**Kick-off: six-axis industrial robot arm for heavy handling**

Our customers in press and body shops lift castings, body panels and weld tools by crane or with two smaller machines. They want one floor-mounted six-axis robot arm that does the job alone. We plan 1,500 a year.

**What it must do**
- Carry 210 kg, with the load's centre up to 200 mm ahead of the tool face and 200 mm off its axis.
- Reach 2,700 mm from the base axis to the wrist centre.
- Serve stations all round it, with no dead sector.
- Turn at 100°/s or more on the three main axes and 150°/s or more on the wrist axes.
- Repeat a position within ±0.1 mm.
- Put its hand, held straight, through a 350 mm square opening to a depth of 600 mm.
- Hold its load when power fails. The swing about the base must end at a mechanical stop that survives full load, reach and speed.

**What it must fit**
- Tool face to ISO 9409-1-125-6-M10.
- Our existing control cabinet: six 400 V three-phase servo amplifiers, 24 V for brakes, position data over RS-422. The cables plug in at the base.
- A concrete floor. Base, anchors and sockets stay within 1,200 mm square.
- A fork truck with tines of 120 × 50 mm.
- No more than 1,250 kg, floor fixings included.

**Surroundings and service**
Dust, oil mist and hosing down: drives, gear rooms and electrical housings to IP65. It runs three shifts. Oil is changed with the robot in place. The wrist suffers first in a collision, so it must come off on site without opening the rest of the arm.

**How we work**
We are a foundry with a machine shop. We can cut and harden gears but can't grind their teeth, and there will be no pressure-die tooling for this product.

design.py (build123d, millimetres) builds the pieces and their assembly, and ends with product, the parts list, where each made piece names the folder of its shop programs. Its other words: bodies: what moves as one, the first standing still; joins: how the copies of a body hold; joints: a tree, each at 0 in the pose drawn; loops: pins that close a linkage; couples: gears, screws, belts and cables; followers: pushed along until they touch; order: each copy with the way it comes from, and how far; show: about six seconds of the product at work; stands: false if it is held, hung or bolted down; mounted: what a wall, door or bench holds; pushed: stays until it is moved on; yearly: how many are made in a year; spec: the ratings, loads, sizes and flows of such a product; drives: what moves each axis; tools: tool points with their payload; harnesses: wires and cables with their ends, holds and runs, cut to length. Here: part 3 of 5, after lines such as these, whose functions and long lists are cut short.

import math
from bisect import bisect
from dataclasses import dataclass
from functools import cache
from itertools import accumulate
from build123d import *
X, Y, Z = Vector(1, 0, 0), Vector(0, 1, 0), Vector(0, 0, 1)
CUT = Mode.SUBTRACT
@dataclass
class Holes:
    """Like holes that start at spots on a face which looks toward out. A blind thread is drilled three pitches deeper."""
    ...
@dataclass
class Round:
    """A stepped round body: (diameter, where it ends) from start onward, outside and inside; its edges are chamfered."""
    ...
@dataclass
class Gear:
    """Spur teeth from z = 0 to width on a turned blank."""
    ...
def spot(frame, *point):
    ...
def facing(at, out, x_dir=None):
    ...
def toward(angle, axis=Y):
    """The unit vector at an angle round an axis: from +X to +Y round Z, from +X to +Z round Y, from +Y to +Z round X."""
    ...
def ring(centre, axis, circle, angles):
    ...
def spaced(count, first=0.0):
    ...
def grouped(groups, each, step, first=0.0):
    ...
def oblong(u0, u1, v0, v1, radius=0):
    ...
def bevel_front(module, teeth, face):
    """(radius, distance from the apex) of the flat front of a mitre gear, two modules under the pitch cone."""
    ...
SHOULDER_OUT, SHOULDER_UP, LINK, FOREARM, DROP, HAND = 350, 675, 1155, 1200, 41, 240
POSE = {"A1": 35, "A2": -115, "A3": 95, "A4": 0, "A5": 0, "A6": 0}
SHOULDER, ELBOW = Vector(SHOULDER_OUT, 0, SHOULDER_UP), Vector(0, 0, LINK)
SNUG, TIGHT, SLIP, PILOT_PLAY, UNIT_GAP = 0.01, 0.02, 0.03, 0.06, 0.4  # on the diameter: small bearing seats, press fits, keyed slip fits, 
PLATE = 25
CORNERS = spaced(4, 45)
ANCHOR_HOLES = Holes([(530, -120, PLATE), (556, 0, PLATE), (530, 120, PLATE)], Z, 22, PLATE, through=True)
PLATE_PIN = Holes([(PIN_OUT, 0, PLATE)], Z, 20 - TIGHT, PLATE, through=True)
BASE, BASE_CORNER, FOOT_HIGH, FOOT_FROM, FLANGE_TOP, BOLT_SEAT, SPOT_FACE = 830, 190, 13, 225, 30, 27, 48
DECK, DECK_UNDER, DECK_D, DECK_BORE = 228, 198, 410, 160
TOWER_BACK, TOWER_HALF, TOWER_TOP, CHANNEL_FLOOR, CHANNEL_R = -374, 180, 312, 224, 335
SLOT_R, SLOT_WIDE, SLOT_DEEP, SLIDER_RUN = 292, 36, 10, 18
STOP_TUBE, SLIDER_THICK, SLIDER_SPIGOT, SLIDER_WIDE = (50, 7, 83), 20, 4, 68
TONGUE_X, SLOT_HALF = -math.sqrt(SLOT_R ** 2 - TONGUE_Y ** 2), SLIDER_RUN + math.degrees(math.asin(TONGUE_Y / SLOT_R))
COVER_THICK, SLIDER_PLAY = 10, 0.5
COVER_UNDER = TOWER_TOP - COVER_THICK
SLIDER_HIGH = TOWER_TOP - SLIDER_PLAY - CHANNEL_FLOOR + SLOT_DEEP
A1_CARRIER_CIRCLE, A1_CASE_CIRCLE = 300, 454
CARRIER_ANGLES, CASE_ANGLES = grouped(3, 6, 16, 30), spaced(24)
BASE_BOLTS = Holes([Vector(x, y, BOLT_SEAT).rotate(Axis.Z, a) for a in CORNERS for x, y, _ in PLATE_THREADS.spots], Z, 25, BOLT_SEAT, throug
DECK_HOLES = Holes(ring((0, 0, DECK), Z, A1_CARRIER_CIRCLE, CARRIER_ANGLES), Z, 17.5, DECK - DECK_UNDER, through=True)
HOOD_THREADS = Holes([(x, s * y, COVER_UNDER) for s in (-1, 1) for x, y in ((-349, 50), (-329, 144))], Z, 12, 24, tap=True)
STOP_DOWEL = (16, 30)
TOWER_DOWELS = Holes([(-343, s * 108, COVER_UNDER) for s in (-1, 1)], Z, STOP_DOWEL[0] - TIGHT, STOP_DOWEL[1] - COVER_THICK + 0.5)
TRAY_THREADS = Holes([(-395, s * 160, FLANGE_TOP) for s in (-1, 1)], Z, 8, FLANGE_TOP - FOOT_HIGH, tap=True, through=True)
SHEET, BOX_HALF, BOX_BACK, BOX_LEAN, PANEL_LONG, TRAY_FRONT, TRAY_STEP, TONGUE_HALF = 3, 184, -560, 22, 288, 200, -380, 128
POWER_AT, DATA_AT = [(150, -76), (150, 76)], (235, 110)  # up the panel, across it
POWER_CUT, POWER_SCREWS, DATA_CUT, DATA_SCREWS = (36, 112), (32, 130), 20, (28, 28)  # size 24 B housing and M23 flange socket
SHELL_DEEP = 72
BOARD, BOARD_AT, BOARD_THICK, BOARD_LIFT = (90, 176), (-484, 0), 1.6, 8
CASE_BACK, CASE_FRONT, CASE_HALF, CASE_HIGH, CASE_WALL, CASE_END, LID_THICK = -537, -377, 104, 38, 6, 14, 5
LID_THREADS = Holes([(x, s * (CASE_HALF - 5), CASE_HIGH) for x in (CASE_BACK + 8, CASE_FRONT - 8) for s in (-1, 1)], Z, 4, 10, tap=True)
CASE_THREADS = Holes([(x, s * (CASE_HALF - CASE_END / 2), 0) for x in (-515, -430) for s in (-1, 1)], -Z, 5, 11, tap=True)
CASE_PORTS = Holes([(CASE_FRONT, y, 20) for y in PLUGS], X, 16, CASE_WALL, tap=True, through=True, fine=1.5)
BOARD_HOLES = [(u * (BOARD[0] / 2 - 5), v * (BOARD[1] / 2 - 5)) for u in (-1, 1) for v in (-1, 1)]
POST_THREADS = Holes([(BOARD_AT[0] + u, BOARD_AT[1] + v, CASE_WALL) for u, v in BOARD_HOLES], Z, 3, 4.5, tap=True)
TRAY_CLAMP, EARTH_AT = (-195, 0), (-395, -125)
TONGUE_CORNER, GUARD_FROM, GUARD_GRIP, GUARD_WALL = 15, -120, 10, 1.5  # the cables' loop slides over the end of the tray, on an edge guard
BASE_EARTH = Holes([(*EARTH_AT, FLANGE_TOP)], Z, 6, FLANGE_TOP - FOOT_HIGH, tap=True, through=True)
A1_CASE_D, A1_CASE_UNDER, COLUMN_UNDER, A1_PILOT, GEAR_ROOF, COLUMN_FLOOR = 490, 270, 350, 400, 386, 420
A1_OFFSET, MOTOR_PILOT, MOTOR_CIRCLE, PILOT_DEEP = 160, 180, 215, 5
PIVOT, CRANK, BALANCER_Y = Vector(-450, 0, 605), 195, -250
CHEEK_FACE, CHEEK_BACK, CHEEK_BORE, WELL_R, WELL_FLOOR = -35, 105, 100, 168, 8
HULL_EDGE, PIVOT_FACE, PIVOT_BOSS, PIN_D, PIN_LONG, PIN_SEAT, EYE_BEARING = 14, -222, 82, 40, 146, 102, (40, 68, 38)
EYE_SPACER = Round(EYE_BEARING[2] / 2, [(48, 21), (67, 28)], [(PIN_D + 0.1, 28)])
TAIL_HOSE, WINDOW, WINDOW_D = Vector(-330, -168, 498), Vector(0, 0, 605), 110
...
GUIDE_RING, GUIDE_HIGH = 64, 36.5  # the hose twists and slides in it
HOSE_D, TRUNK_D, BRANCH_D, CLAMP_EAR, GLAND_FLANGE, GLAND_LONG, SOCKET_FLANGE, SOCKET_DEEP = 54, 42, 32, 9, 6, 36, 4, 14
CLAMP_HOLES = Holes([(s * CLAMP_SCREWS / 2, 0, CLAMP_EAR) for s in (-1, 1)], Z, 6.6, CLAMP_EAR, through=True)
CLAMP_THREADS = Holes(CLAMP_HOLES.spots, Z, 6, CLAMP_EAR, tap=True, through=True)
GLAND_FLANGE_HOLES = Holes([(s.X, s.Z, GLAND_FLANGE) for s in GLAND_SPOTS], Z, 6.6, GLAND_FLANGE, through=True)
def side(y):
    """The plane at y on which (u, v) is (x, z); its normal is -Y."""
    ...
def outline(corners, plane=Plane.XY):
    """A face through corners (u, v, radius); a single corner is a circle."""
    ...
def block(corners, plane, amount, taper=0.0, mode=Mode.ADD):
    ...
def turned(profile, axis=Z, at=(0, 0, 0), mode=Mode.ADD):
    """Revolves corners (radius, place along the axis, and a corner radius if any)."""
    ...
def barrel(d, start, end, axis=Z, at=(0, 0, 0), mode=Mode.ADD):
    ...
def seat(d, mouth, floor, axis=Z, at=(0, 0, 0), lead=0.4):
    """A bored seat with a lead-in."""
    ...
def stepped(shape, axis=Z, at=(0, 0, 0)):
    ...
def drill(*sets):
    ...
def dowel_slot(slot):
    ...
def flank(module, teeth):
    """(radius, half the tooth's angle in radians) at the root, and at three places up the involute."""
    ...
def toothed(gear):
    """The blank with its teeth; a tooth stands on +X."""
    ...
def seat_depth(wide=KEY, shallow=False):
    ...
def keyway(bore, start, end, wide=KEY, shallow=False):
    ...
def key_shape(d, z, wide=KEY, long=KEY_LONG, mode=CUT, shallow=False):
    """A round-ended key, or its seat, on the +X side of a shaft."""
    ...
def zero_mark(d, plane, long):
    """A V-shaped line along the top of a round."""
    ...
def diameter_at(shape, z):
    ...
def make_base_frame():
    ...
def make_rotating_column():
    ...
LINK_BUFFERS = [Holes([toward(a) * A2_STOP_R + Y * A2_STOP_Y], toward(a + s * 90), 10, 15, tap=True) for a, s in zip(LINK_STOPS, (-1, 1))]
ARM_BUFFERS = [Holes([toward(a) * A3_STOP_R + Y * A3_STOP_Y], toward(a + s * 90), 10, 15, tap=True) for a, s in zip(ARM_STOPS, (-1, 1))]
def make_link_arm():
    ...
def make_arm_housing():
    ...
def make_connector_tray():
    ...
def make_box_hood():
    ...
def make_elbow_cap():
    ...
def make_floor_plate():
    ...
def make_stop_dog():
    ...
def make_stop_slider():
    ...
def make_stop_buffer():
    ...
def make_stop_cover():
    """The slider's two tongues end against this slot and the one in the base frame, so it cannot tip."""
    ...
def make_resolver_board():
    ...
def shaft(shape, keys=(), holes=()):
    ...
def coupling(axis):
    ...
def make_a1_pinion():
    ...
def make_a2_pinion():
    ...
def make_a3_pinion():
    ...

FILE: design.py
def make_a6_stub():
    return shaft(A6_STUB, KEYS_AT["A6 stub"])


def make_lay_shaft():
    return shaft(LAY_SHAFT, LAY_KEYS)


def make_a4_coupling():
    return coupling("A4")


def make_a5_coupling():
    return coupling("A5")


def make_coupling():
    return coupling("A6")


def make_quill():
    with BuildPart() as quill:
        add(shaft(QUILL, holes=[QUILL_HOLES]))
        for at in QUILL_HOLES.spots:
            barrel(QUILL_SINK[0], 0, QUILL_SINK[1], at=at, mode=CUT)
    return quill.part


def make_bearing_sleeve():
    return shaft(SLEEVE, holes=[SLEEVE_HOLES])


def make_cable_tube():
    return shaft(CABLE_TUBE)


def make_tool_flange():
    with BuildPart() as flange:
        stepped(TOOL_FLANGE)
        drill(TOOL_THREADS, TOOL_DOWEL, FLANGE_HOLES, FLANGE_VENT)
        dowel_slot(FLANGE_SLOT)
        zero_mark(TOOL_FLANGE.outside[0][0], Plane.XY.offset(FLANGE_BACK), HAND - FLANGE_BACK)
        for at in FLANGE_HOLES.spots:
            barrel(FLANGE_SINK[0], -FLANGE_SINK[1], 0, at=at, mode=CUT)
    return flange.part


# ---------------------------------------------------------------- counterbalancer
def eye_blank():
    with BuildPart() as eye:
        turned([(0, -EYE_WIDE / 2), (EYE_D / 2 - 1, -EYE_WIDE / 2, 5), (EYE_D / 2, 0), (EYE_D / 2 - 1, EYE_WIDE / 2, 5), (0, EYE_WIDE / 2)])
        for way in (1, -1):
            block([(35, -48), (EYE_NECK + 3, -21), (EYE_NECK + 3, 21), (35, 48)], Plane.XY, way * 19, 4)
    return eye.part


def make_balancer_eye():
    with BuildPart() as eye:
        add(eye_blank())
        barrel(EYE_D, EYE_NECK, EYE_NECK + 5, X, mode=CUT)
        seat(EYE_BEARING[1] - 2 * TIGHT, EYE_WIDE / 2, -EYE_WIDE / 2)
        drill(EYE_THREAD)
    return eye.part


def manifold_outline():
    lean = (MANIFOLD_HALF - SPLAY_FROM) * math.tan(math.radians(SPLAY))
    return [(x, s * z) for s in (-1, 1) for x, z in ((MANIFOLD_FROM, SPLAY_FROM), (MANIFOLD_FROM + lean, MANIFOLD_HALF), (MANIFOLD_TO, MANIFOLD_HALF))[::-s]]


def make_manifold():
    with BuildPart() as manifold:
        extrude(outline(manifold_outline(), side(0)), MANIFOLD_WIDE / 2, both=True)
        seat(BARREL.outside[0][0] + 0.1, MANIFOLD_FROM, BARREL.end, X)
        seat(CHAMBER, MANIFOLD_TO, BARREL.end, X)
        drill(GLAND_THREADS, GAUGE_PORTS, *PORTS, *GALLERY_ENDS)
        for way in (GAUGE_WAYS, *PORT_WAYS, *GALLERY_WAYS):
            drill(way)
    return manifold.part


def make_barrel():
    return shaft(BARREL)


def make_end_cap():
    return shaft(END_CAP, holes=[CAP_VENT, BREATHER_THREAD, CAP_SPANNER])


def make_rod_gland():
    return shaft(GLAND, holes=[GLAND_HOLES])


def make_piston_rod():
    with BuildPart() as rod:
        stepped(ROD)
        for s in (-1, 1):
            block(oblong(s * ROD_FLATS / 2, s * ROD_D, -ROD_D, ROD_D), Plane.XY.offset(CAP_FROM), FLATS_LONG, mode=CUT)
    return rod.part


def make_piston():
    return shaft(PISTON, holes=[PISTON_SPANNER])


def make_eye_spacer():
    return shaft(EYE_SPACER)


def make_fork_spacer():
    return shaft(FORK_SPACER)


def make_zero_stud():
    return shaft(ZERO_STUD, holes=[STUD_NOTCH])


def make_gauge_cap():
    return shaft(GAUGE_CAP, holes=[GAUGE_CAP_SEAT])


def make_pivot_pin():
    return shaft(PIN, holes=[PIN_THREADS, PIN_POCKET])


# ---------------------------------------------------------------- bought: fasteners, bearings and seals
HEAD_D, KEY_FLATS = {3: 5.5, 4: 7, 5: 8.5, 6: 10, 8: 13, 10: 16, 12: 18, 16: 24}, {3: 2.5, 4: 3, 5: 4, 6: 5, 8: 6, 10: 8, 12: 10, 16: 14}


def hexagon(flats, start, amount, mode=Mode.ADD):
    block([(p.X, p.Y) for p in ring((0, 0, 0), Z, flats / math.cos(math.pi / 6), spaced(6))], Plane.XY.offset(start), amount, mode=mode)


def hex_head(flats, high):
    hexagon(flats, 0, high)
    turned([(0, 0), (flats / 2, 0), (flats * 0.6, flats * 0.08), (flats * 0.6, high - flats * 0.08), (flats / 2, high), (0, high)], mode=Mode.INTERSECT)


@cache
def make_cap_screw(d, long):
    with BuildPart() as screw:
        r = HEAD_D[d] / 2
        turned([(0, -long), (d / 2 - 0.6, -long), (d / 2, 0.6 - long), (d / 2, 0), (r, 0), (r, 0.9 * d), (0.88 * r, d), (0, d)])
        hexagon(KEY_FLATS[d], d, -0.55 * d, CUT)
    return screw.part


def make_set_screw(d, long):
    with BuildPart() as screw:
        turned([(0, -long), (d / 2 - 0.6, -long), (d / 2, 0.6 - long), (d / 2, 0), (0, 0)])
        hexagon(d / 2, 0, -0.39 * long, CUT)
    return screw.part


def make_lock_nut(d, high):
    with BuildPart() as nut:
        hex_head(HEAD_D[d], high)
        turned([(0, high), (0.47 * HEAD_D[d], high), (0.4 * HEAD_D[d], high + 1.8), (0, high + 1.8)])
        barrel(d, 0, 2 * high, mode=CUT)
    return nut.part


def make_base_bolt():
    with BuildPart() as bolt:
        hex_head(36, 15)
        turned([(0, -55), (11.4, -55), (12, -54.4), (12, 0), (0, 0)])
    return bolt.part


def make_anchor_nut():
    with BuildPart() as nut:
        hex_head(30, 18)
        barrel(20, 0, 18, mode=CUT)
    return nut.part


def make_board_post():
    with BuildPart() as post:
        hexagon(5.5, 0, BOARD_LIFT)
        barrel(3, -SHEET, 0)
        barrel(3, 2, BOARD_LIFT, mode=CUT)
    return post.part


def make_dowel(d, long):
    return shaft(Round(0, [(d, long)]))


def make_key(wide, long):
    with BuildPart() as key:
        key_shape(0, 0, wide, long, Mode.ADD)
    return key.part


def spun(profile):
    with BuildPart() as piece:
        turned(profile)
    return piece.part


def plain_ring(bore, outside, wide):
    return spun(oblong(bore / 2, outside / 2, 0, wide))


def bearing_rings(bore, outside, wide, setback=0):
    """The inner ring with its row of balls or rollers, and the outer ring with its seals."""
    race, land = [(bore + share * (outside - bore)) / 2 for share in (0.32, 0.68)]
    row = lambda play: [(race + play, 0.3 * wide - play), (land + play, 0.3 * wide - play), (land + play, 0.7 * wide + play), (race + play, 0.7 * wide + play)]
    low, high = setback, wide - setback
    return (spun([(bore / 2, wide), (bore / 2, 0), (race, 0), *row(0), (race, wide)]),
            spun([(outside / 2, high), (outside / 2, low), (land, low), (land, low + 0.3), (race + 0.03, low + 0.3), *row(0.03), (race + 0.03, high - 0.3), (land, high - 0.3), (land, high)]))


def make_u_cup(bore, outside, wide):
    """Its lips point to -z."""
    a, b = bore / 2, outside / 2
    return spun([(a - 0.2, 0), (a + 1, 0), ((a + b) / 2, wide / 2), (b - 1, 0), (b + 0.2, 0), (b, wide / 2), (b, wide), (a, wide), (a, wide / 2)])


def make_eye_nut():
    with BuildPart() as nut:
        hex_head(36, EYE_NUT)
        barrel(24, 0, EYE_NUT, mode=CUT)
    return nut.part


def make_breather():
    with BuildPart() as breather:
        stepped(Round(-4, [(5, 0), (7, 6)]))
        hexagon(8, 0, 3)
    return breather.part


def make_o_ring(bore, cord):
    with BuildPart() as seal:
        Torus((bore + cord) / 2, cord / 2)
    return seal.part


def make_lip_seal(bore, outside, wide):
    r, rim = bore / 2, outside / 2
    return spun([(r + 1, 0), (rim, 0), (rim, wide), (rim - 1.2, wide), (rim - 1.2, 2), (r + 2.5, 2), (r + 2, wide - 1), (r - 0.2, wide - 2)])


def make_screw_plug(d, long):
    with BuildPart() as plug:
        stepped(Round(-long, [(d, 0), (d + 5, 4)]))
        hexagon(round(d * 0.45), 4, -6, CUT)
    return plug.part


def make_gauge_cartridge(reach):
    with BuildPart() as cartridge:
        stepped(Round(-9, [(8, 4), (16, 11)]))
        turned([(0, -reach), (1.5, 1.5 - reach), (1.5, 6 - reach), (3.2, 6 - reach), (3.2, 0), (0, 0)])
        hexagon(17, 0, 4)
    return cartridge.part


def make_buffer():
    return spun([(0, -12), (5, -12), (5, 0), (20, 0), (19, 20, 3), (0, 20)])


# ---------------------------------------------------------------- bought: motors, reducers and bevel gears
def motor_case(flange, thick, pilot, circle, screw, sections, shaft_d, sockets, angled=False, slack=0.5):
    """Flange at z = 0, then sections (width, end) with their corners cut back for the screws; the room inside holds rotor, brake and resolver."""
    with BuildPart() as case:
        block(oblong(-flange / 2, flange / 2, -flange / 2, flange / 2, flange / 10), Plane.XY, thick)
        barrel(pilot - PILOT_PLAY, -3, 0)
        start, diagonal = thick, (circle - HEAD_D[screw] - 4 - 2 * slack) / math.sqrt(2)
        for wide, end in sections:
            cut = min(diagonal - wide / 2, 0.4 * wide)
            block([tuple(Vector(wide / 2, s * cut).rotate(Axis.Z, a))[:2] for a in spaced(4) for s in (-1, 1)], Plane.XY.offset(start), end - start)
            start = end
        for mouth, thread in zip(sockets, (40 if flange > 150 else 23, 23)):
            barrel(thread, -30, 0, Y if angled else X, mouth)
            if angled:
                block(oblong(50, mouth[0] + 13, -14, 14, 4), Plane.XY.offset(mouth[2] - 14), 28)
        turned([(0, -3), (shaft_d / 2 + 0.05, -3), (shaft_d / 2 + 0.05, 48), (flange / 4 + 1, 48), (flange / 4 + 1, start - 50), (10.05, start - 50), (10.05, start - 12), (0, start - 12)], mode=CUT)
        drill(Holes(ring(Z * thick, Z, circle, CORNERS), Z, screw + 2 * slack, thick, through=True))
    return case.part


def rotor_core(flange, shaft_d, long, start):
    turned([(0, start), (shaft_d / 2, start), (shaft_d / 2, 49), (flange / 4, 49), (flange / 4, long - 90), (14, long - 90), (14, long - 66), (flange / 4, long - 66),
            (flange / 4, long - 56), (10, long - 56), (10, long - 13), (0, long - 13)])


def make_main_motor():
    with BuildPart() as motor:
        add(motor_case(190, MAIN_FLANGE, MOTOR_PILOT, MOTOR_CIRCLE, 12, [(172, 50), (166, 190), (172, 200), (166, 262), (172, MAIN_LONG)], 36, MAIN_SOCKETS))
        flange_groove(MOTOR_RING, 0)
    return motor.part


def make_main_rotor():
    with BuildPart() as rotor:
        rotor_core(190, 36, MAIN_LONG, -SLEEVE_OUT)
        seat(TAIL_D, -SLEEVE_OUT, TAIL_LONG - SLEEVE_OUT)
        keyway(TAIL_D, -SLEEVE_OUT, TAIL_LONG - SLEEVE_OUT, MOTOR_KEY[0])
        drill(ROTOR_SCREW)
    return rotor.part


def make_wrist_motor(angled=False):
    sections = [(122, 28), (118, 120), (122, 128), (118, 170), (122, 218), (84, WRIST_LONG)]
    return motor_case(126, WRIST_FLANGE, WRIST_MOTOR_PILOT, WRIST_MOTOR_CIRCLE, 8, sections, 30, ANGLED_SOCKETS if angled else WRIST_SOCKETS, angled, BELT_TAKE_UP)


def make_wrist_rotor():
    with BuildPart() as rotor:
        rotor_core(126, 30, WRIST_LONG, -SHAFT_SHOULDER)
        stepped(Round(-SHAFT_OUT, [(WRIST_SHAFT - SLIP, 0)]))
        key_shape(WRIST_SHAFT, WRIST_KEY_AT, *WRIST_KEY)
    return rotor.part


# A belt is drawn as its back, without the teeth that lie in the pulleys' grooves
def make_belt(axis):
    large, small, apart = REAR_STAGES[axis][0].radius, REAR_STAGES[axis][1].radius, BELTS[axis][1]
    u = (large - small) / apart
    v = math.sqrt(1 - u * u)
    with BuildPart() as belt:
        for more, mode in ((BELT_BACK, Mode.ADD), (0, CUT)):
            a, b = large + more, small + more
            with BuildSketch():
                with BuildLine():
                    first = ThreePointArc((a * u, a * v), (-a, 0), (a * u, -a * v))
                    second = ThreePointArc((apart + b * u, -b * v), (apart + b, 0), (apart + b * u, b * v))
                    Line(first @ 1, second @ 0)
                    Line(second @ 1, first @ 0)
                make_face()
            extrude(amount=BELT_WIDE, mode=mode)
    return belt.part


def crank_spots(unit):
    return ring((0, 0, 0), Z, unit.module * (SUN + unit.planet), CRANK_ANGLES)


def carrier_threads(circle, z=0):
    return Holes(ring(Z * z, Z, circle, CARRIER_ANGLES), -Z, 16, 29, tap=True)


def face_groove(z):
    turned(oblong(SEAL_CIRCLE / 2 - 3.4, SEAL_CIRCLE / 2 + 1.9, z, z + 3.2), mode=CUT)


def main_bearings(d, starts, play=0.0):
    """The steps of a reducer's two rows of rollers on its carrier or, with play, of their races in its case."""
    return [step for z in starts for step in ((d + play, z - play / 4), (d + ROLLER + play, z + ROLLER + play / 4))]


def pilot_groove(name, axis=Z):
    d, z, _ = PILOT_RINGS[name]
    turned(oblong(d / 2 - GROOVE_DEEP, d / 2, z - GROOVE_WIDE / 2, z + GROOVE_WIDE / 2), axis, mode=CUT)


def flange_groove(circle, low, axis=Z):
    turned(oblong((circle - GROOVE_WIDE) / 2, (circle + GROOVE_WIDE) / 2, low, low + GROOVE_DEEP), axis, mode=CUT)


def make_reducer_case(unit):
    with BuildPart() as case:
        stepped(Round(10, [(unit.body, unit.flange_from), (unit.flange, unit.flange_to), (unit.body - PILOT_PLAY, unit.flange_to + 12), (unit.body - 14, unit.length + 4)],
                      [*main_bearings(unit.carrier, MAIN_ROWS, UNIT_GAP), (unit.carrier + UNIT_GAP, unit.length + 0.5), (unit.module * (SUN + 2 * unit.planet + 2) + 2, unit.length + 4)]))
        pilot_groove("A2 O-ring" if unit is A2 else "A3 O-ring")
        drill(Holes(ring(Z * unit.flange_from, Z, unit.case_circle, CASE_ANGLES), -Z, 13, unit.flange_to - unit.flange_from, through=True))
    return case.part


def make_reducer_carrier(unit):
    with BuildPart() as carrier:
        stepped(Round(-6, [(CHEEK_BORE - PILOT_PLAY, 0), *main_bearings(unit.carrier, MAIN_ROWS), (unit.carrier, unit.length)], [(44, unit.length)] if unit is A2 else [(44, unit.length - 10), (12, unit.length)], 1))
        face_groove(0)
        for at in crank_spots(unit):
            barrel(CRANK_D + 0.1, 14, unit.length, at=at, mode=CUT)
        for at in ring((0, 0, 0), Z, unit.carrier - 60, grouped(3, 3, 16, 30)):
            barrel(22, unit.length - 20, unit.length, at=at, mode=CUT)
        drill(carrier_threads(unit.carrier_circle))
    return carrier.part


def make_reducer_crank(unit):
    with BuildPart() as crank:
        toothed(Gear(unit.module, unit.planet, PLANET_WIDE, Round(13 - unit.length, [(CRANK_D, 0), (unit.module * (unit.planet + 2), PLANET_WIDE), (24, PLANET_WIDE + 3)], edge=0)))
    return crank.part


def make_a1_carrier():
    with BuildPart() as carrier:
        stepped(Round(DECK - 6, [(DECK_BORE - PILOT_PLAY, DECK), (A1_PILOT, A1_FOOT), *main_bearings(380, A1_ROWS), (380, COLUMN_UNDER)], [(110, DECK + 6), (96, 299), (130, COLUMN_UNDER)], 1))
        face_groove(DECK)
        barrel(16, 0, 3, A1_DRAIN.out, A1_DRAIN.spots[0], CUT)
        barrel(8, 0, -A1_PILOT / 2, A1_DRAIN.out, A1_DRAIN.spots[0], CUT)
        drill(carrier_threads(A1_CARRIER_CIRCLE, DECK), A1_DRAIN)
    return carrier.part


def make_a1_case():
    with BuildPart() as case:
        stepped(Round(A1_FOOT + 2, [(420, A1_CASE_UNDER), (A1_CASE_D, COLUMN_UNDER), (A1_PILOT - PILOT_PLAY, COLUMN_UNDER + 6)],
                      [*main_bearings(380, A1_ROWS, UNIT_GAP), (380 + UNIT_GAP, COLUMN_UNDER + 1), (131, COLUMN_UNDER + 6)], 1))
        pilot_groove("A1 O-ring")
        notch = block(oblong(-14, 14, A1_CASE_UNDER - 9, A1_CASE_UNDER + 36, 7), Plane.YZ.offset(224), 30, mode=Mode.PRIVATE)
        add([Rot(0, 0, a + 7.5) * notch for a in CASE_ANGLES], mode=CUT)
        drill(Holes(COLUMN_THREADS.spots, Z, 13, COLUMN_UNDER - A1_CASE_UNDER, through=True))
    return case.part


def make_a1_centre_gear():
    with BuildPart() as gear:
        toothed(A1_WHEEL)
    return gear.part


NECK_THREADS = Holes(NECK_HOLES.spots, X, 10, 21, tap=True)
FLANGE_THREADS = Holes([s - Z * (HAND - FLANGE_BACK) for s in FLANGE_HOLES.spots], Z, 10, 18, tap=True)
CARRIER_DOWEL = Holes([FLANGE_SLOT.at], Z, DOWEL[0] + SNUG, DOWEL[1] / 2)


def unit_part(shape, axis, *holes, pilot=None, face=0):
    with BuildPart() as part:
        stepped(shape, axis)
        if pilot:
            pilot_groove(pilot, axis)
        if face:
            flange_groove(face, shape.end - GROOVE_DEEP, axis)
        drill(*holes)
    return part.part


def make_a4_case():
    with BuildPart() as case:
        add(unit_part(Round(A4_BACK - 5, [(200 - PILOT_PLAY, A4_BACK), (WRIST_D - 4, A4_FRONT)], [*main_bearings(184, A4_ROWS, UNIT_GAP), (184 + UNIT_GAP, A4_FRONT)], 1),
                      X, Holes(HOUSING_HOLES.spots, -X, 11, A4_FRONT - A4_BACK, through=True), GAUGE_HOLDER_THREADS, pilot="A4 O-ring"))
        block(oblong(A4_FRONT - 40, A4_FRONT, -30, 30), Plane.XY.offset(GAUGE_FLAT), 5, mode=CUT)
    return case.part


def make_a4_carrier():
    return unit_part(Round(A4_BACK, [*main_bearings(184, A4_ROWS), (184, A4_FRONT + 2), (NECK_D, NECK_BACK)],
                           [*main_bearings(55, A4_INPUT_ROWS, 0.1), (55.1, -261), (54, QUILL.start - 1), (QUILL_FLANGE, NECK_BACK)], 1), X, NECK_THREADS, face=NECK_RING)


def keyed_input(shape, z):
    with BuildPart() as part:
        stepped(shape)
        key_shape(diameter_at(shape, z), z, mode=Mode.ADD)
    return part.part


def make_a4_input():
    end = A4_INPUT.inside[0][1]
    return shaft(Round(A4_INPUT.start, [*A4_INPUT.outside, *main_bearings(55, A4_INPUT_ROWS), (55, end)], A4_INPUT.inside, A4_INPUT.edge), [z - FOREARM for z in KEYS_AT["A4 input"]])


def make_a5_case():
    with BuildPart() as case:
        stepped(Round(FORK + 3, [(A5_PILOT - PILOT_PLAY, HEAD_FAR), (2 * HEAD_R - 2, A5_FLANGE), (A5_PILOT, 126), (164, 133)], [*main_bearings(150, A5_ROWS, UNIT_GAP), (150 + UNIT_GAP, 129), (44.1, 133)], 1), Y)
        drill(Holes(A5_THREADS.spots, -Y, 9, A5_FLANGE - HEAD_FAR, through=True), Holes(HUB_THREADS.spots, -Y, 18, 71, through=True))
    return case.part


def make_a5_carrier():
    with BuildPart() as carrier:
        stepped(Round(HUB_HALF - 6, [(NECK_BORE - PILOT_PLAY, HUB_HALF), (2 * HUB_R, FORK + 3), *main_bearings(150, A5_ROWS), (150, 128)], [(56, 60), (44.1, 128)], 1), Y)
        pilot_groove("A5 O-ring", Y)
        drill(Holes(HUB_THREADS.spots, -Y, 11, 64, through=True))
        for at in HUB_THREADS.spots:
            barrel(17, A5_GRIP, 70, Y, at, CUT)
    return carrier.part


def make_a5_input():
    return keyed_input(Round(36, [(35 + TIGHT, 58), (44, 133)]), 48)


def make_a6_case():
    with BuildPart() as case:
        add(unit_part(Round(A6_FLOOR + 3, [(A6_PILOT - PILOT_PLAY, HEAD_FRONT), (COLLAR_D, A6_FLANGE), (A6_NOSE, FLANGE_BACK - 2)],
                            [(30.1, A6_FLOOR + 9), *main_bearings(130, A6_ROWS, UNIT_GAP), (130 + UNIT_GAP, FLANGE_BACK - 2)], 1),
                      X, Holes(A6_THREADS.spots, -X, 9, A6_FLANGE - HEAD_FRONT, through=True), pilot="A6 O-ring"))
        zero_mark(A6_NOSE, Plane.YZ.offset(A6_FLANGE), FLANGE_BACK - A6_FLANGE)
    return case.part


def make_a6_carrier():
    return unit_part(Round(A6_FLOOR + 10, [*main_bearings(130, A6_ROWS), (130, FLANGE_BACK), (80 - PILOT_PLAY, FLANGE_BACK + 6)], [(30.1, 201), (0, FLANGE_BACK + 6)], 0), Z, FLANGE_THREADS, CARRIER_DOWEL)


def make_a6_input():
    with BuildPart() as part:
        add(keyed_input(A6_INPUT_SHAFT, 25))
        drill(END_THREAD)
    return part.part


def make_bevel_gear(module, teeth, face, back, hub, bore):
    """A mitre gear with its apex at the origin and a tooth on +X."""
    cone = module * teeth / math.sqrt(2)
    toe = 1 - face / cone
    on_cone = lambda share, high: (share * (cone + high) / math.sqrt(2), share * (cone - high) / math.sqrt(2))
    front, heel = bevel_front(module, teeth, face), on_cone(1, -2.5 * module)
    virtual = teeth * math.sqrt(2)
    half = [(r * math.cos(math.pi / virtual - a) - cone, r * math.sin(math.pi / virtual - a)) for r, a in flank(module, virtual)]
    gap = [*half, (1.6 * module, half[-1][1])]
    gap += [(u, -v) for u, v in gap[::-1]]
    with BuildPart() as gear:
        recess = front[1] + (3 if bore > 20 else 0)
        turned([(bore / 2, recess), (front[0] - 1, recess), front, on_cone(toe, module), on_cone(1, module), heel, (hub / 2, heel[1]), (hub / 2, back), (bore / 2, back)])
        ray = (X + Z).normalized()
        cutter = loft([outline([(u * share, v * share) for u, v in gap], Plane(ray * cone * share, X - Z, ray)) for share in (toe - 0.08, 1.05)], ruled=True, mode=Mode.PRIVATE)
        add([Rot(0, 0, a) * cutter for a in spaced(teeth, 180 / teeth)], mode=CUT)
        keyway(bore, 0, back)
    return gear.part


# ---------------------------------------------------------------- bought: hydraulics and cable fittings
def make_accumulator():
    with BuildPart() as vessel:
        turned([(4, -12), (9, -12), (9, 0), (17, 0), (17, 24), (58, 48, 42), (58, 92), (60, 93), (60, 99), (58, 100), (58, 146, 42), (20, 168), (20, 176), (11, 176), (11, 186), (0, 186),
                (0, 162), (51, 140, 34), (51, 54, 34), (4, 30)])
        hexagon(41, 2, 18)
    return vessel.part


def make_pressure_gauge():
    with BuildPart() as gauge:
        turned([(0, -8), (5, -8), (5, 8), (31.5, 8, 3), (31.5, 34), (29, 34), (29, 31), (0, 31)])
        hexagon(14, 0, 8)
    return gauge.part


def make_filling_valve():
    with BuildPart() as valve:
        stepped(Round(-8, [(10, 8), (19, 30)], edge=1))
        hexagon(17, 0, 8)
    return valve.part


def make_rod_boot():
    folds = [(50 - 5 * (k % 2), 480 + 5 * k) for k in range(2, 9)]
    return spun([(43, 480), (50, 480), *folds, (ROD_D / 2 + 0.2, 520), (ROD_D / 2 + 0.2, 518), (44, 518), *[(r - 3, z) for r, z in folds[-2:0:-1]], (43, 490)])


def make_clamp(bore, holes=CLAMP_HOLES):
    """Foot on z = 0; the bundle runs along Y."""
    with BuildPart() as clamp:
        block(oblong(-48, 48, -12, 12, 5), Plane.XY, CLAMP_EAR)
        extrude(outline([(-31, 0), (31, 0), (31, CLAMP_HIGH + bore / 2 + 6, 28), (-31, CLAMP_HIGH + bore / 2 + 6, 28)], Plane.XZ), 12, both=True)
        barrel(bore, -12, 12, Y, Z * CLAMP_HIGH, CUT)
        drill(holes)
    return clamp.part


def make_hose_guide():
    with BuildPart() as guide:
        block(oblong(-44, 44, -12, 12, 11), Plane.XY, CLAMP_EAR)
        barrel(GUIDE_RING + 5, -12, 12, Y, Z * GUIDE_HIGH, CUT)
        turned(oblong(GUIDE_RING / 2, GUIDE_RING / 2 + 4, -18, 18, 1.5), Y, Z * GUIDE_HIGH)
        drill(CLAMP_THREADS)
    return guide.part

def make_edge_guard():
    with BuildPart() as guard:
        for more, start, high in ((5, -1.5, 1.5), (0, 0, CAP_THICK), (5, CAP_THICK, 1.5)):
            block(cap_slot(more), Plane.XY.offset(start), high)
        block(cap_slot(-2), Plane.XY.offset(-2), CAP_THICK + 4, mode=CUT)
    return guard.part


def tongue_end(more):
    front, half, corner = TRAY_FRONT + more, TONGUE_HALF + more, TONGUE_CORNER + more
    return [(GUARD_FROM, -half), (front, -half, corner), (front, half, corner), (GUARD_FROM, half)]


def make_tray_guard():
    with BuildPart() as guard:
        block(tongue_end(GUARD_WALL), Plane.XY.offset(-GUARD_WALL), SHEET + 2 * GUARD_WALL)
        block(tongue_end(-GUARD_GRIP), Plane.XY.offset(-GUARD_WALL), SHEET + 2 * GUARD_WALL, mode=CUT)
        block(tongue_end(0), Plane.XY, SHEET, mode=CUT)
    return guard.part


def make_hose_gland():
    with BuildPart() as gland:
        block(oblong(-40, 40, -40, 40, 8), Plane.XY, GLAND_FLANGE)
        turned([(0, 0), (35, 0), (35, GLAND_LONG, 4), (0, GLAND_LONG)])
        barrel(HOSE_D, 0, GLAND_LONG, mode=CUT)
        drill(GLAND_FLANGE_HOLES)
    return gland.part


def make_power_socket():
    with BuildPart() as socket:
        block(oblong(-70, 70, -21.5, 21.5, 4), Plane.XY, -SOCKET_FLANGE)
        block(oblong(-59, 59, -21.5, 21.5, 4), Plane.XY, -29)
        block(oblong(-55, 55, -17.5, 17.5, 2), Plane.XY.offset(-29), 16, mode=CUT)
        block(oblong(-55, 55, -17, 17, 2), Plane.XY, SOCKET_DEEP)
        drill(Holes([(u, v, 0) for u, v, _ in FOUR((0, 0), POWER_SCREWS, 0)], Z, 4.5, SOCKET_FLANGE, through=True))
    return socket.part


def make_socket_shell():
    with BuildPart() as shell:
        block(oblong(-70, 70, -21.5, 21.5, 4), Plane.XY, SOCKET_FLANGE)
        block(oblong(-59, 59, -21.5, 21.5, 4), Plane.XY, 52)
        turned([(0, 52), (21, 52), (21, SHELL_DEEP, 3), (0, SHELL_DEEP)])
        block(oblong(-56, 56, -18.5, 18.5, 2), Plane.XY, 48, mode=CUT)
        drill(Holes([(u, v, 0) for u, v, _ in FOUR((0, 0), POWER_SCREWS, 0)], -Z, 4.5, SOCKET_FLANGE, through=True))
    return shell.part


def case_room(more=0):
    return oblong(CASE_BACK + CASE_WALL - more, CASE_FRONT - CASE_WALL + more, CASE_END - CASE_HALF - more, CASE_HALF - CASE_END + more, 2 + more)


def make_lid_gasket(wide=2.4, high=2.6):
    with BuildPart() as gasket:
        for more, mode in ((wide / 2, Mode.ADD), (-wide / 2, CUT)):
            block(case_room(CASE_WALL / 2 + more), Plane.XY.offset(CASE_HIGH - 2), high, mode=mode)
    return gasket.part


def make_board_case():
    with BuildPart() as case:
        block(oblong(CASE_BACK, CASE_FRONT, -CASE_HALF, CASE_HALF, 6), Plane.XY, CASE_HIGH)
        block(case_room(), Plane.XY.offset(CASE_WALL), CASE_HIGH, mode=CUT)
        add(make_lid_gasket(wide=3.4), mode=CUT)
        drill(LID_THREADS, CASE_THREADS, CASE_PORTS)
        for at in POST_THREADS.spots:
            barrel(POST_THREADS.d, 0, -POST_THREADS.depth, at=at, mode=CUT)
    return case.part


def make_case_lid():
    with BuildPart() as lid:
        block(oblong(CASE_BACK, CASE_FRONT, -CASE_HALF, CASE_HALF, 6), Plane.XY, LID_THICK)
        drill(Holes([(x, y, LID_THICK) for x, y, _ in LID_THREADS.spots], Z, 4.5, LID_THICK, through=True))
    return lid.part


def make_case_socket():
    with BuildPart() as socket:
        stepped(Round(-CASE_WALL - 2, [(16, 0), (12, SOCKET_DEEP)]))
        hexagon(18, 0, 4)
    return socket.part


def make_data_socket():
    with BuildPart() as socket:
        block(oblong(-19, 19, -19, 19, 4), Plane.XY, -SOCKET_FLANGE)
        turned([(0, -10), (9.5, -10), (9.5, -22), (11.5, -22), (11.5, 0), (9.5, 0), (9.5, SOCKET_DEEP), (0, SOCKET_DEEP)])
        drill(Holes([(u, v, 0) for u, v, _ in FOUR((0, 0), DATA_SCREWS, 0)], Z, 4.5, SOCKET_FLANGE, through=True))
    return socket.part


# ---------------------------------------------------------------- places
COLUMN = Pos(0, 0, PLATE)
GROUND = Rot(0, 0, -POSE["A1"])
FRAME = COLUMN * GROUND
LINK_ARM = COLUMN * Pos(SHOULDER) * Rot(0, POSE["A2"] + 90, 0)
ARM = LINK_ARM * Pos(ELBOW) * Rot(0, POSE["A3"] - 90, 0)
WRIST = ARM * Pos(FOREARM, 0, -DROP)
PLATES = [GROUND * Rot(0, 0, a) for a in CORNERS]
REAR_PIN, FRONT_PIN = spot(COLUMN, PIVOT + Y * BALANCER_Y), spot(LINK_ARM, -CRANK, BALANCER_Y, 0)
PULL = (FRONT_PIN - REAR_PIN).normalized()
BALANCER = facing(REAR_PIN, PULL.cross(Y), PULL)
CYLINDER, PLUNGER = BALANCER * facing((0, 0, 0), X, -Z), facing(FRONT_PIN, -PULL, Y)
EYES = [facing(REAR_PIN, -Y, PULL), facing(FRONT_PIN, -Y, -PULL)]
PINS = [COLUMN * facing(PIVOT + Y * (PIVOT_FACE - 2 * EYE_SPACER.end + PIN_LONG), -Y, X), LINK_ARM * facing((-CRANK, LUG_FACE + PIN_LONG, 0), -Y, toward(KEEPER_TURN - 90))]
A2_CARRIER, A2_CASE = COLUMN * facing(SHOULDER + Y * CHEEK_FACE, -Y, X), LINK_ARM * facing(Y * CHEEK_FACE, -Y, X)
A3_CARRIER, A3_CASE = LINK_ARM * facing(ELBOW + Y * ELBOW_FACE, Y, X), ARM * facing(Y * ELBOW_FACE, Y, X)
SLIDER = FRAME * Pos(TONGUE_X, 0, CHANNEL_FLOOR - SLOT_DEEP + SLIDER_HIGH / 2)
TRAY_PLACE = FRAME * Pos(0, 0, FLANGE_TOP)
SOCKETS = [TRAY_PLACE * TRAY.folded(PANEL) * Pos(across, up) for up, across in (*POWER_AT, DATA_AT)]
CASE_PLACE = TRAY_PLACE * Pos(0, 0, SHEET)
BOARD_PLACE = CASE_PLACE * Pos(*BOARD_AT, CASE_WALL + BOARD_LIFT)
TRUNK_CLAMPS = [TRAY_PLACE * Pos(*TRAY_CLAMP, SHEET) * Rot(0, 0, -90), COLUMN * facing((0, CLAMP_HIGH, COLUMN_FLOOR + RISER_HIGH), -Y, X)]
HOSE_CLAMP = COLUMN * facing(FOOT_HOSE - Z * CLAMP_HIGH, Z, -Y)
LINK_CLAMPS = [LINK_ARM * facing(at + Y * SCOOP_WALL, Y, -X) for at in SCOOPS]
CAP_PLACE, HOLDER_PLACE = LINK_ARM * facing(ELBOW + Y * CAP_SEAT, -Y, X), ARM * facing(X * (ARM_BACK - MOTOR_PLATE), -X, Z)
ARM_CLAMPS = [ARM * facing(ARM_CLAMP, Z, Y), HOLDER_PLACE * CABLE_HOLDER.folded(CABLE_HOLDER.flaps[0]) * Pos(0, HOLDER_AT[1]) * Rot(0, 180, 0)]
HOSE_GLANDS = [COLUMN * facing(TAIL_HOSE - Y * BRACKET, -Y, X), ARM * facing(ARM_HOSE, -Y, X)]


def meshed(turn, teeth, line, mate):
    """How far the mate is turned, which stands at the angle line from a gear that is turned by turn."""
    return line + 180 + 180 / mate - (turn - line) * teeth / mate


def cranks(unit, carrier):
    return [carrier * Pos(at + Z * (unit.length + 2)) * Rot(0, 0, meshed(0, SUN, a, unit.planet)) for at, a in zip(crank_spots(unit), CRANK_ANGLES)]


MOTORS = {"A1": COLUMN * facing((-A1_OFFSET, 0, COLUMN_FLOOR), Z, Y), "A2": COLUMN * facing(SHOULDER + Y * WELL_FLOOR, Y, -X), "A3": ARM * facing(Y * ARM_PAD, Y, -X),
          **{axis: ARM * facing(at, -X, Z if axis == "A5" else Y) for axis, at in WRIST_MOTORS.items()}}
SHAFT_TURN = {"A4": 0, "A5": 0, "A6": 180}
SHAFTS = {axis: ARM * facing(-Z * DROP, X, toward(turn, X)) for axis, turn in SHAFT_TURN.items()}
ROTORS = {"A1": MOTORS["A1"] * Rot(0, 0, meshed(0, A1_WHEEL.teeth, 180, A1_PINION.teeth) - 90), "A2": MOTORS["A2"] * Rot(0, 0, 180), "A3": A3_CARRIER * Pos(0, 0, ARM_PAD - ELBOW_FACE),
          **{axis: ARM * facing(at, -X, Z) for axis, at in WRIST_MOTORS.items()}}
MAIN_AXES, WRIST_AXES = ("A1", "A2", "A3"), ("A4", "A5", "A6")
PINIONS = {axis: ROTORS[axis] * Pos(0, 0, TAIL_LONG - SLEEVE_OUT - gear.blank.end) for axis, gear in zip(MAIN_AXES, (A1_PINION, A2_PINION, A3_PINION))}
for axis, (_, pinion, _, _) in REAR_STAGES.items():
    PINIONS[axis] = ROTORS[axis] * Pos(0, 0, -SHAFT_SHOULDER - pinion.blank.end)
BELT_PLACES = {axis: ARM * facing((start + (PULLEY_WIDE - BELT_WIDE) / 2, 0, -DROP), X, toward(a, X)) for axis, (_, _, start, a) in REAR_STAGES.items()}
LAY_TURNS = [first := 180 / SMALL_BEVEL[1], meshed(first, LAY_WHEEL.teeth, 0, LAY_PINION.teeth)]
SLEEVES = [WRIST * facing(X * x, -Y, X) for x in (0, LAY)]
LAYS = [sleeve * Rot(0, 0, turn) for sleeve, turn in zip(SLEEVES, LAY_TURNS)]
A5_INPUT = WRIST * facing((0, 0, 0), Y, -X) * Rot(0, 0, 180 / LARGE_BEVEL[1])
A6_INPUT = WRIST * facing(X * LAY, X, -Y) * Rot(0, 0, 180 / SMALL_BEVEL[1] - LAY_TURNS[1])
ALONG_WRIST = WRIST * facing((0, 0, 0), X, Y)
# the shaft that each key lies in, and its place
KEYS = [(f"{name}-1", SHAFTS[name[:2]] * Pos(COUPLINGS[name[:2]].inside[0][0] / 2 + seat_depth() - seat_depth(shallow="tube" in name), 0, z)) for name, places in KEYS_AT.items() for z in places]
KEYS += [(f"Lay shaft-{k + 1}", lay * Pos(round(diameter_at(LAY_SHAFT, z)) / 2, 0, z)) for k, lay in enumerate(LAYS) for z in LAY_KEYS]
# sizes, and for each copy its place, the shaft and the housing
BEARINGS = {
    "6911": ((55, 80, 13), [(SHAFTS["A4"] * Pos(0, 0, WEB_BACK), "A4 tube-1", "Arm housing-1")]),
    "6807": ((35, 47, 7), [(SHAFTS["A5"] * Pos(0, 0, z), "A5 tube-1", "A4 tube-1") for z in (WEB_BACK + 7, WEB_BACK, A5_STEADY)]),
    "6902": ((15, 28, 7), [(SHAFTS["A6"] * Pos(0, 0, z), "A6 shaft-1", "A5 tube-1") for z in (A6_STEADIES[0] - 7, A6_STEADIES[1])]),
    "Tail": ((15, 32, 9), [(SHAFTS["A6"] * Pos(0, 0, A6_SHAFT.start), "A6 shaft-1", "Motor plate-1")]),
    "6007": ((35, 62, 14), [(SHAFTS["A5"] * Pos(0, 0, z), "A5 stub-1", "Quill-1") for z in (A5_STUB.outside[1][1] - 14, A5_STUB.outside[2][1])]),
    "6802": ((15, 24, 5), [(SHAFTS["A6"] * Pos(0, 0, A5_STUB.inside[0][1] - 5), "A6 stub-1", "A5 stub-1")]),
    "Nose": ((15, 28, 7), [(SHAFTS["A6"] * Pos(0, 0, A5_STUB.inside[-2][1]), "A6 stub-1", "A5 stub-1")]),
    "6910": ((50, 72, 12), [(SLEEVES[0] * Pos(0, 0, -HUB_FLOOR), "Bearing sleeve-1", "Wrist neck-1")]),
    "6002": ((15, 32, 9), [(sleeve * Pos(0, 0, z), f"Lay shaft-{k + 1}", f"Bearing sleeve-{k + 1}") for k, sleeve in enumerate(SLEEVES) for z in (SLEEVE.start, SLEEVE.inside[1][1])]),
    "Eye": ((*EYE_BEARING, 0.5), [(eye * Pos(0, 0, -EYE_BEARING[2] / 2), f"Pivot pin-{k + 1}", name) for k, (eye, name) in enumerate(zip(EYES, ("Rear eye-1", "Rod eye-1")))]),
}


def on(frames, holes, lift=0):
    return [frame * place for frame in (frames if isinstance(frames, list) else [frames]) for place in holes.places(lift)]


def behind(frame, holes):
    """The places of screws that come from the far side of through holes."""
    return [place * Rot(180, 0, 0) for place in on(frame, holes, -holes.depth)]


def through_sheet(frames, points, z, turn=0):
    return [frame * Pos(u, v, z) * Rot(turn, 0, 0) for frame, own in zip(frames, points) for u, v, *_ in own]


TAPER_PLUGS = [on(frame, holes, -1)[0] for frame, ports in ((ARM, ARM_OIL), (WRIST, HOUSING_OIL + NECK_OIL + HEAD_OIL)) for holes in ports]
SOCKET_SPOTS = [FOUR((0, 0), size, 0) for size in (POWER_SCREWS, POWER_SCREWS, DATA_SCREWS)]
A1_GRIP = COLUMN_UNDER - A1_CASE_UNDER
# thread, length, body and places of the socket cap screws, class 12.9; set screws and the balancer's threads are locked with compound
SCREWS = {
    "A1 carrier screw": (16, 55, "base", behind(FRAME, DECK_HOLES)),
    "A1 case screw": (12, 100, "column", on(COLUMN, COLUMN_THREADS, A1_GRIP)[5:-4]),
    "Dog screw": (12, 120, "column", behind(COLUMN, DOG_HOLES)),
    "A2 carrier screw": (16, 65, "column", behind(COLUMN, CHEEK_HOLES)),
    "A2 case screw": (12, 55, "link arm", on(LINK_ARM, LINK_THREADS, A2.flange_to - A2.flange_from)),
    "A3 carrier screw": (16, 50, "link arm", behind(LINK_ARM, CUP_HOLES)),
    "A3 case screw": (12, 55, "arm", on(ARM, ARM_THREADS, A3.flange_to - A3.flange_from)),
    "A1 motor screw": (12, 35, "column", on(COLUMN, A1_MOTOR_THREADS, MAIN_FLANGE)),
    "A2 motor screw": (12, 35, "column", on(COLUMN, A2_MOTOR_THREADS, MAIN_FLANGE)),
    "A3 motor screw": (12, 35, "arm", on(ARM, A3_MOTOR_THREADS, MAIN_FLANGE)),
    "Motor plate screw": (8, 35, "arm", on(ARM, BACK_THREADS, MOTOR_PLATE)[:-2]),
    "Holder screw": (8, 40, "arm", on(ARM, BACK_THREADS, MOTOR_PLATE + BRACKET)[-2:]),
    "Holder clamp screw": (6, 16, "arm", on(ARM_CLAMPS[1], CLAMP_HOLES)),
    "Wrist motor screw": (8, 30, "arm", on(ARM, WRIST_MOTOR_THREADS, WRIST_FLANGE + 1.6)),
    "Retainer screw": (6, 16, "arm", on(ARM, RETAINER_THREADS, RETAINER_THICK)),
    "Gauge holder screw": (5, 16, "arm", on(WRIST, GAUGE_HOLDER_THREADS, BRACKET)),
    "Quill screw": (5, 16, "neck", on(WRIST, QUILL_THREADS, QUILL_HOLES.depth - QUILL_SINK[1])),
    "Wrist screw": (10, 180, "arm", on(ARM, FRONT_THREADS, A4_FRONT - HOUSING_BACK)),
    "Neck screw": (10, 40, "neck", behind(WRIST, NECK_HOLES)),
    "A5 carrier screw": (10, 70, "neck", on(WRIST, HUB_THREADS, A5_GRIP)),
    "A5 case screw": (8, 45, "head", on(WRIST, A5_THREADS, A5_FLANGE - HEAD_FAR + ROUND_COVER_HOLES.depth)),
    "A6 case screw": (8, 35, "head", on(WRIST, A6_THREADS, A6_FLANGE - HEAD_FRONT)),
    "Bevel end screw": (5, 12, "A6 input", [A6_INPUT * facing(Z * (SMALL_BEVEL_FRONT - END_WASHER[2]), -Z)]),
    "Sleeve screw": (5, 16, "head", on(WRIST, SLEEVE_THREADS, SLEEVE_HOLES.depth)),
    "Oval cover screw": (6, 20, "head", on(WRIST, OVAL_THREADS, OVAL_RIM)),
    "Flange screw": (10, 20, "flange", on(ALONG_WRIST, FLANGE_HOLES, -FLANGE_SINK[1])),
    "Rod gland screw": (8, 50, "cylinder", on(BALANCER, GLAND_THREADS, GLAND_HOLES.depth)),
    "Pivot cap screw": (8, 16, "column", on(PINS[0], PIN_THREADS, BRACKET)),
    "Keeper screw": (8, 16, "link arm", on(LINK_ARM, KEEPER_THREADS, BRACKET) + on(PINS[1], PIN_THREADS, BRACKET)),
    "Elbow cap screw": (5, 10, "link arm", on(LINK_ARM, CAP_THREADS, CAP_THICK)),
    "Hood screw": (12, 35, "base", on(FRAME, HOOD_THREADS, COVER_THICK + SHEET)),
    "Tray screw": (8, 16, "base", on(FRAME, TRAY_THREADS, SHEET)),
    "Socket screw": (4, 20, "base", through_sheet(SOCKETS, SOCKET_SPOTS, -SOCKET_FLANGE, 180)),
    "Board screw": (3, 6, "base", through_sheet([BOARD_PLACE], [BOARD_HOLES], BOARD_THICK)),
    "Lid screw": (4, 12, "base", on(CASE_PLACE, LID_THREADS, LID_THICK)),
    "Case screw": (5, 12, "base", on(CASE_PLACE, CASE_THREADS, SHEET)),
    "Tray clamp screw": (6, 20, "base", on(TRUNK_CLAMPS[0], CLAMP_HOLES)),
    "Riser screw": (8, 16, "column", on(COLUMN, RISER_THREADS, BRACKET)),
    "Riser clamp screw": (6, 16, "column", on(TRUNK_CLAMPS[1], CLAMP_HOLES)),
    "Tail gland screw": (6, 20, "column", on(HOSE_GLANDS[0], GLAND_FLANGE_HOLES)),
    "Outrigger screw": (8, 16, "column", on(COLUMN, FOOT_THREADS, BRACKET)),
    "Outrigger clamp screw": (6, 16, "column", on(HOSE_CLAMP, CLAMP_HOLES)),
    "Link clamp screw": (6, 25, "link arm", on(LINK_ARM, SCOOP_HOLES)),
    "Arm bracket screw": (8, 20, "arm", on(ARM, ARM_HOSE_THREADS, BRACKET)),
    "Arm gland screw": (6, 12, "arm", on(HOSE_GLANDS[1], GLAND_FLANGE_HOLES)),
    "Arm clamp screw": (6, 20, "arm", on(ARM_CLAMPS[0], CLAMP_HOLES)),
}


def screws(name):
    d, long, _, places = SCREWS[name]
    return [place * make_cap_screw(d, long) for place in places]


def rings(name, which):
    sizes, copies = BEARINGS[name]
    piece = bearing_rings(*sizes)[which]
    return [place * piece for place, _, _ in copies]


def pilot_ring(name, frame):
    d, z, _ = PILOT_RINGS[name]
    return frame * Pos(0, 0, z) * make_o_ring(d - 2 * CORD, CORD)


def each(places, piece):
    return [place * piece for place in places]


if __name__ == "__main__":
    eye = make_balancer_eye()
    assembly = Compound(children=[
        FRAME * make_base_frame(),  # Base frame-1
        *each(PLATES, make_floor_plate()),  # Floor plate
        *each(on(PLATES, ANCHOR_HOLES, 35), spun(oblong(0, 10, -60, 0))),  # Anchor
        *each(on(PLATES, ANCHOR_HOLES), plain_ring(21, 37, 3)),  # Anchor washer
        *each(on(PLATES, ANCHOR_HOLES, 3), make_anchor_nut()),  # Anchor nut
        *each(on(PLATES[1::2], PLATE_PIN, -PLATE), spun([(0, 0), (10, 0), (10, 68), (9, 70), (0, 70)])),  # Locating pin
        *each(on(FRAME, BASE_BOLTS), plain_ring(25, 44, 4)),  # Base washer
        *each(on(FRAME, BASE_BOLTS, 4), make_base_bolt()),  # Base bolt
        TRAY_PLACE * make_connector_tray(),  # Connector tray-1
        TRAY_PLACE * make_tray_guard(),  # Tray edge guard-1
        FRAME * Pos(0, 0, TOWER_TOP + SHEET) * Rot(180, 0, 0) * make_box_hood(),  # Box hood-1
        SOCKETS[0] * make_power_socket(),  # Motor socket-1
        SOCKETS[1] * make_power_socket(),  # Wrist socket-1
        *each([place * Pos(0, 0, SHEET) for place in SOCKETS[:2]], make_socket_shell()),  # Socket shell
        SOCKETS[2] * make_data_socket(),  # Data socket-1
        CASE_PLACE * make_board_case(),  # Board case-1
        CASE_PLACE * Pos(0, 0, CASE_HIGH) * make_case_lid(),  # Case lid-1
        CASE_PLACE * make_lid_gasket(),  # Lid gasket-1
        *each(on(CASE_PLACE, CASE_PORTS), make_case_socket()),  # Case socket
        *each(through_sheet(SOCKETS[:2], SOCKET_SPOTS, SHEET + SOCKET_FLANGE) + through_sheet(SOCKETS[2:], SOCKET_SPOTS[2:], SHEET), make_lock_nut(4, 3.2)),  # Socket nut
        *each(through_sheet(TRUNK_CLAMPS[:1], [CLAMP_HOLES.spots], -SHEET, 180), make_lock_nut(6, 5.2)),  # Tray clamp nut
        on(FRAME, BASE_EARTH, SHEET + 1)[0] * make_cap_screw(6, 16),  # Earth screw-1
        on(LINK_ARM, LINK_EARTH, 1)[0] * make_cap_screw(6, 10),  # Link earth screw-1
        *each(through_sheet([BOARD_PLACE], [BOARD_HOLES], -BOARD_LIFT), make_board_post()),  # Board post
        BOARD_PLACE * make_resolver_board(),  # Resolver board-1
        *each([SLIDER * Rot(a, 0, 0) * Pos(0, STOP_TUBE[2] / 2) for a in (0, 180)], make_stop_slider()),  # Stop slider
        SLIDER * facing(Y * -STOP_TUBE[2] / 2, Y) * make_stop_buffer(),  # Stop buffer-1
        *each(on(FRAME, TOWER_DOWELS, -TOWER_DOWELS.depth), make_dowel(*STOP_DOWEL)),  # Stop dowel
        FRAME * Pos(0, 0, COVER_UNDER) * make_stop_cover(),  # Stop cover-1
        FRAME * make_a1_carrier(),  # A1 carrier-1
        COLUMN * make_a1_case(),  # A1 case-1
        COLUMN * Pos(0, 0, A1_WHEEL_Z) * make_a1_centre_gear(),  # A1 centre gear-1
        COLUMN * Pos(0, 0, DECK - 6) * make_lip_seal(TUBE_D - 2, 110, 12),  # A1 seal-1
        *each([place * Pos(0, 0, 1.6) for place in (FRAME * Pos(0, 0, DECK), A2_CARRIER, A3_CARRIER)], make_o_ring(SEAL_CIRCLE - 4, 4)),  # Carrier O-ring
        pilot_ring("A1 O-ring", COLUMN),  # A1 O-ring-1
        pilot_ring("A2 O-ring", A2_CASE),  # A2 O-ring-1
        pilot_ring("A3 O-ring", A3_CASE),  # A3 O-ring-1
        pilot_ring("A4 O-ring", ALONG_WRIST),  # A4 O-ring-1
        pilot_ring("A5 O-ring", A5_INPUT),  # A5 O-ring-1
        pilot_ring("A6 O-ring", ALONG_WRIST),  # A6 O-ring-1
        *each([MOTORS[a] * Pos(0, 0, GROOVE_DEEP / 2) for a in MAIN_AXES], make_o_ring(MOTOR_RING - CORD, CORD)),  # Motor O-ring
        ALONG_WRIST * Pos(0, 0, NECK_BACK - GROOVE_DEEP / 2) * make_o_ring(NECK_RING - CORD, CORD),  # Neck O-ring-1
        *each(TAPER_PLUGS, make_set_screw(10, 8)),  # Taper plug
        COLUMN * make_stop_dog(),  # Stop dog-1

        COLUMN * make_rotating_column(),  # Rotating column-1
        COLUMN * make_cable_tube(),  # Cable tube-1
        COLUMN * facing(WINDOW + Y * (GROMMET_AT - 11), Y) * plain_ring(27, WINDOW_D + 3, 22),  # Window grommet-1
        *each([MOTORS[a] for a in MAIN_AXES], make_main_motor()),  # Main motor
        *each([ROTORS[a] for a in MAIN_AXES], make_main_rotor()),  # Main rotor
        *each([ROTORS[a] * Pos(TAIL_D / 2, 0, TAIL_LONG / 2 - SLEEVE_OUT) for a in MAIN_AXES], make_key(*MOTOR_KEY)),  # Pinion key
        *each(on([ROTORS[a] for a in MAIN_AXES], ROTOR_SCREW, -0.4), make_set_screw(6, 8)),  # Rotor set screw
        PINIONS["A1"] * make_a1_pinion(),  # A1 pinion-1
        PINIONS["A2"] * make_a2_pinion(),  # A2 pinion-1
        PINIONS["A3"] * make_a3_pinion(),  # A3 pinion-1
        A2_CARRIER * make_reducer_carrier(A2),  # A2 carrier-1
        A2_CASE * make_reducer_case(A2),  # A2 case-1
        *each(cranks(A2, A2_CARRIER), make_reducer_crank(A2)),  # A2 crank
        LINK_ARM * make_link_arm(),  # Link arm-1
        *each([CAP_PLACE, CAP_PLACE * Pos(0, 0, CAP_THICK) * Rot(0, 180, 0)], make_elbow_cap()),  # Elbow cap
        CAP_PLACE * make_edge_guard(),  # Edge guard-1
        A3_CARRIER * make_reducer_carrier(A3),  # A3 carrier-1
        A3_CASE * make_reducer_case(A3),  # A3 case-1
        *each(cranks(A3, A3_CARRIER), make_reducer_crank(A3)),  # A3 crank
        ARM * make_arm_housing(),  # Arm housing-1
        *each([on(frame, holes)[0] for frame, both in ((LINK_ARM, LINK_BUFFERS), (ARM, ARM_BUFFERS)) for holes in both], make_buffer()),  # Buffer
        *each(on(COLUMN, GAUGES["A1"]) + on(LINK_ARM, GAUGES["A2"]) + on(LINK_ARM, GAUGES["A3"]), make_gauge_cartridge(LONG_REACH)),  # Gauge cartridge
        *each(on(WRIST, GAUGES["A4"]) + on(WRIST, GAUGES["A5"]), make_gauge_cartridge(SHORT_REACH)),  # Short gauge
        *each([on(frame, holes)[0] for frame, holes in zip((COLUMN, ARM, WRIST), STUD_SEATS.values())], make_zero_stud()),  # Zero stud
        on(ARM, ARM_BOSS)[0] * make_gauge_cap(),  # Gauge cap-1
        on(ARM, ARM_BOSS, 10)[0] * make_set_screw(8, 20),  # Cap stud-1
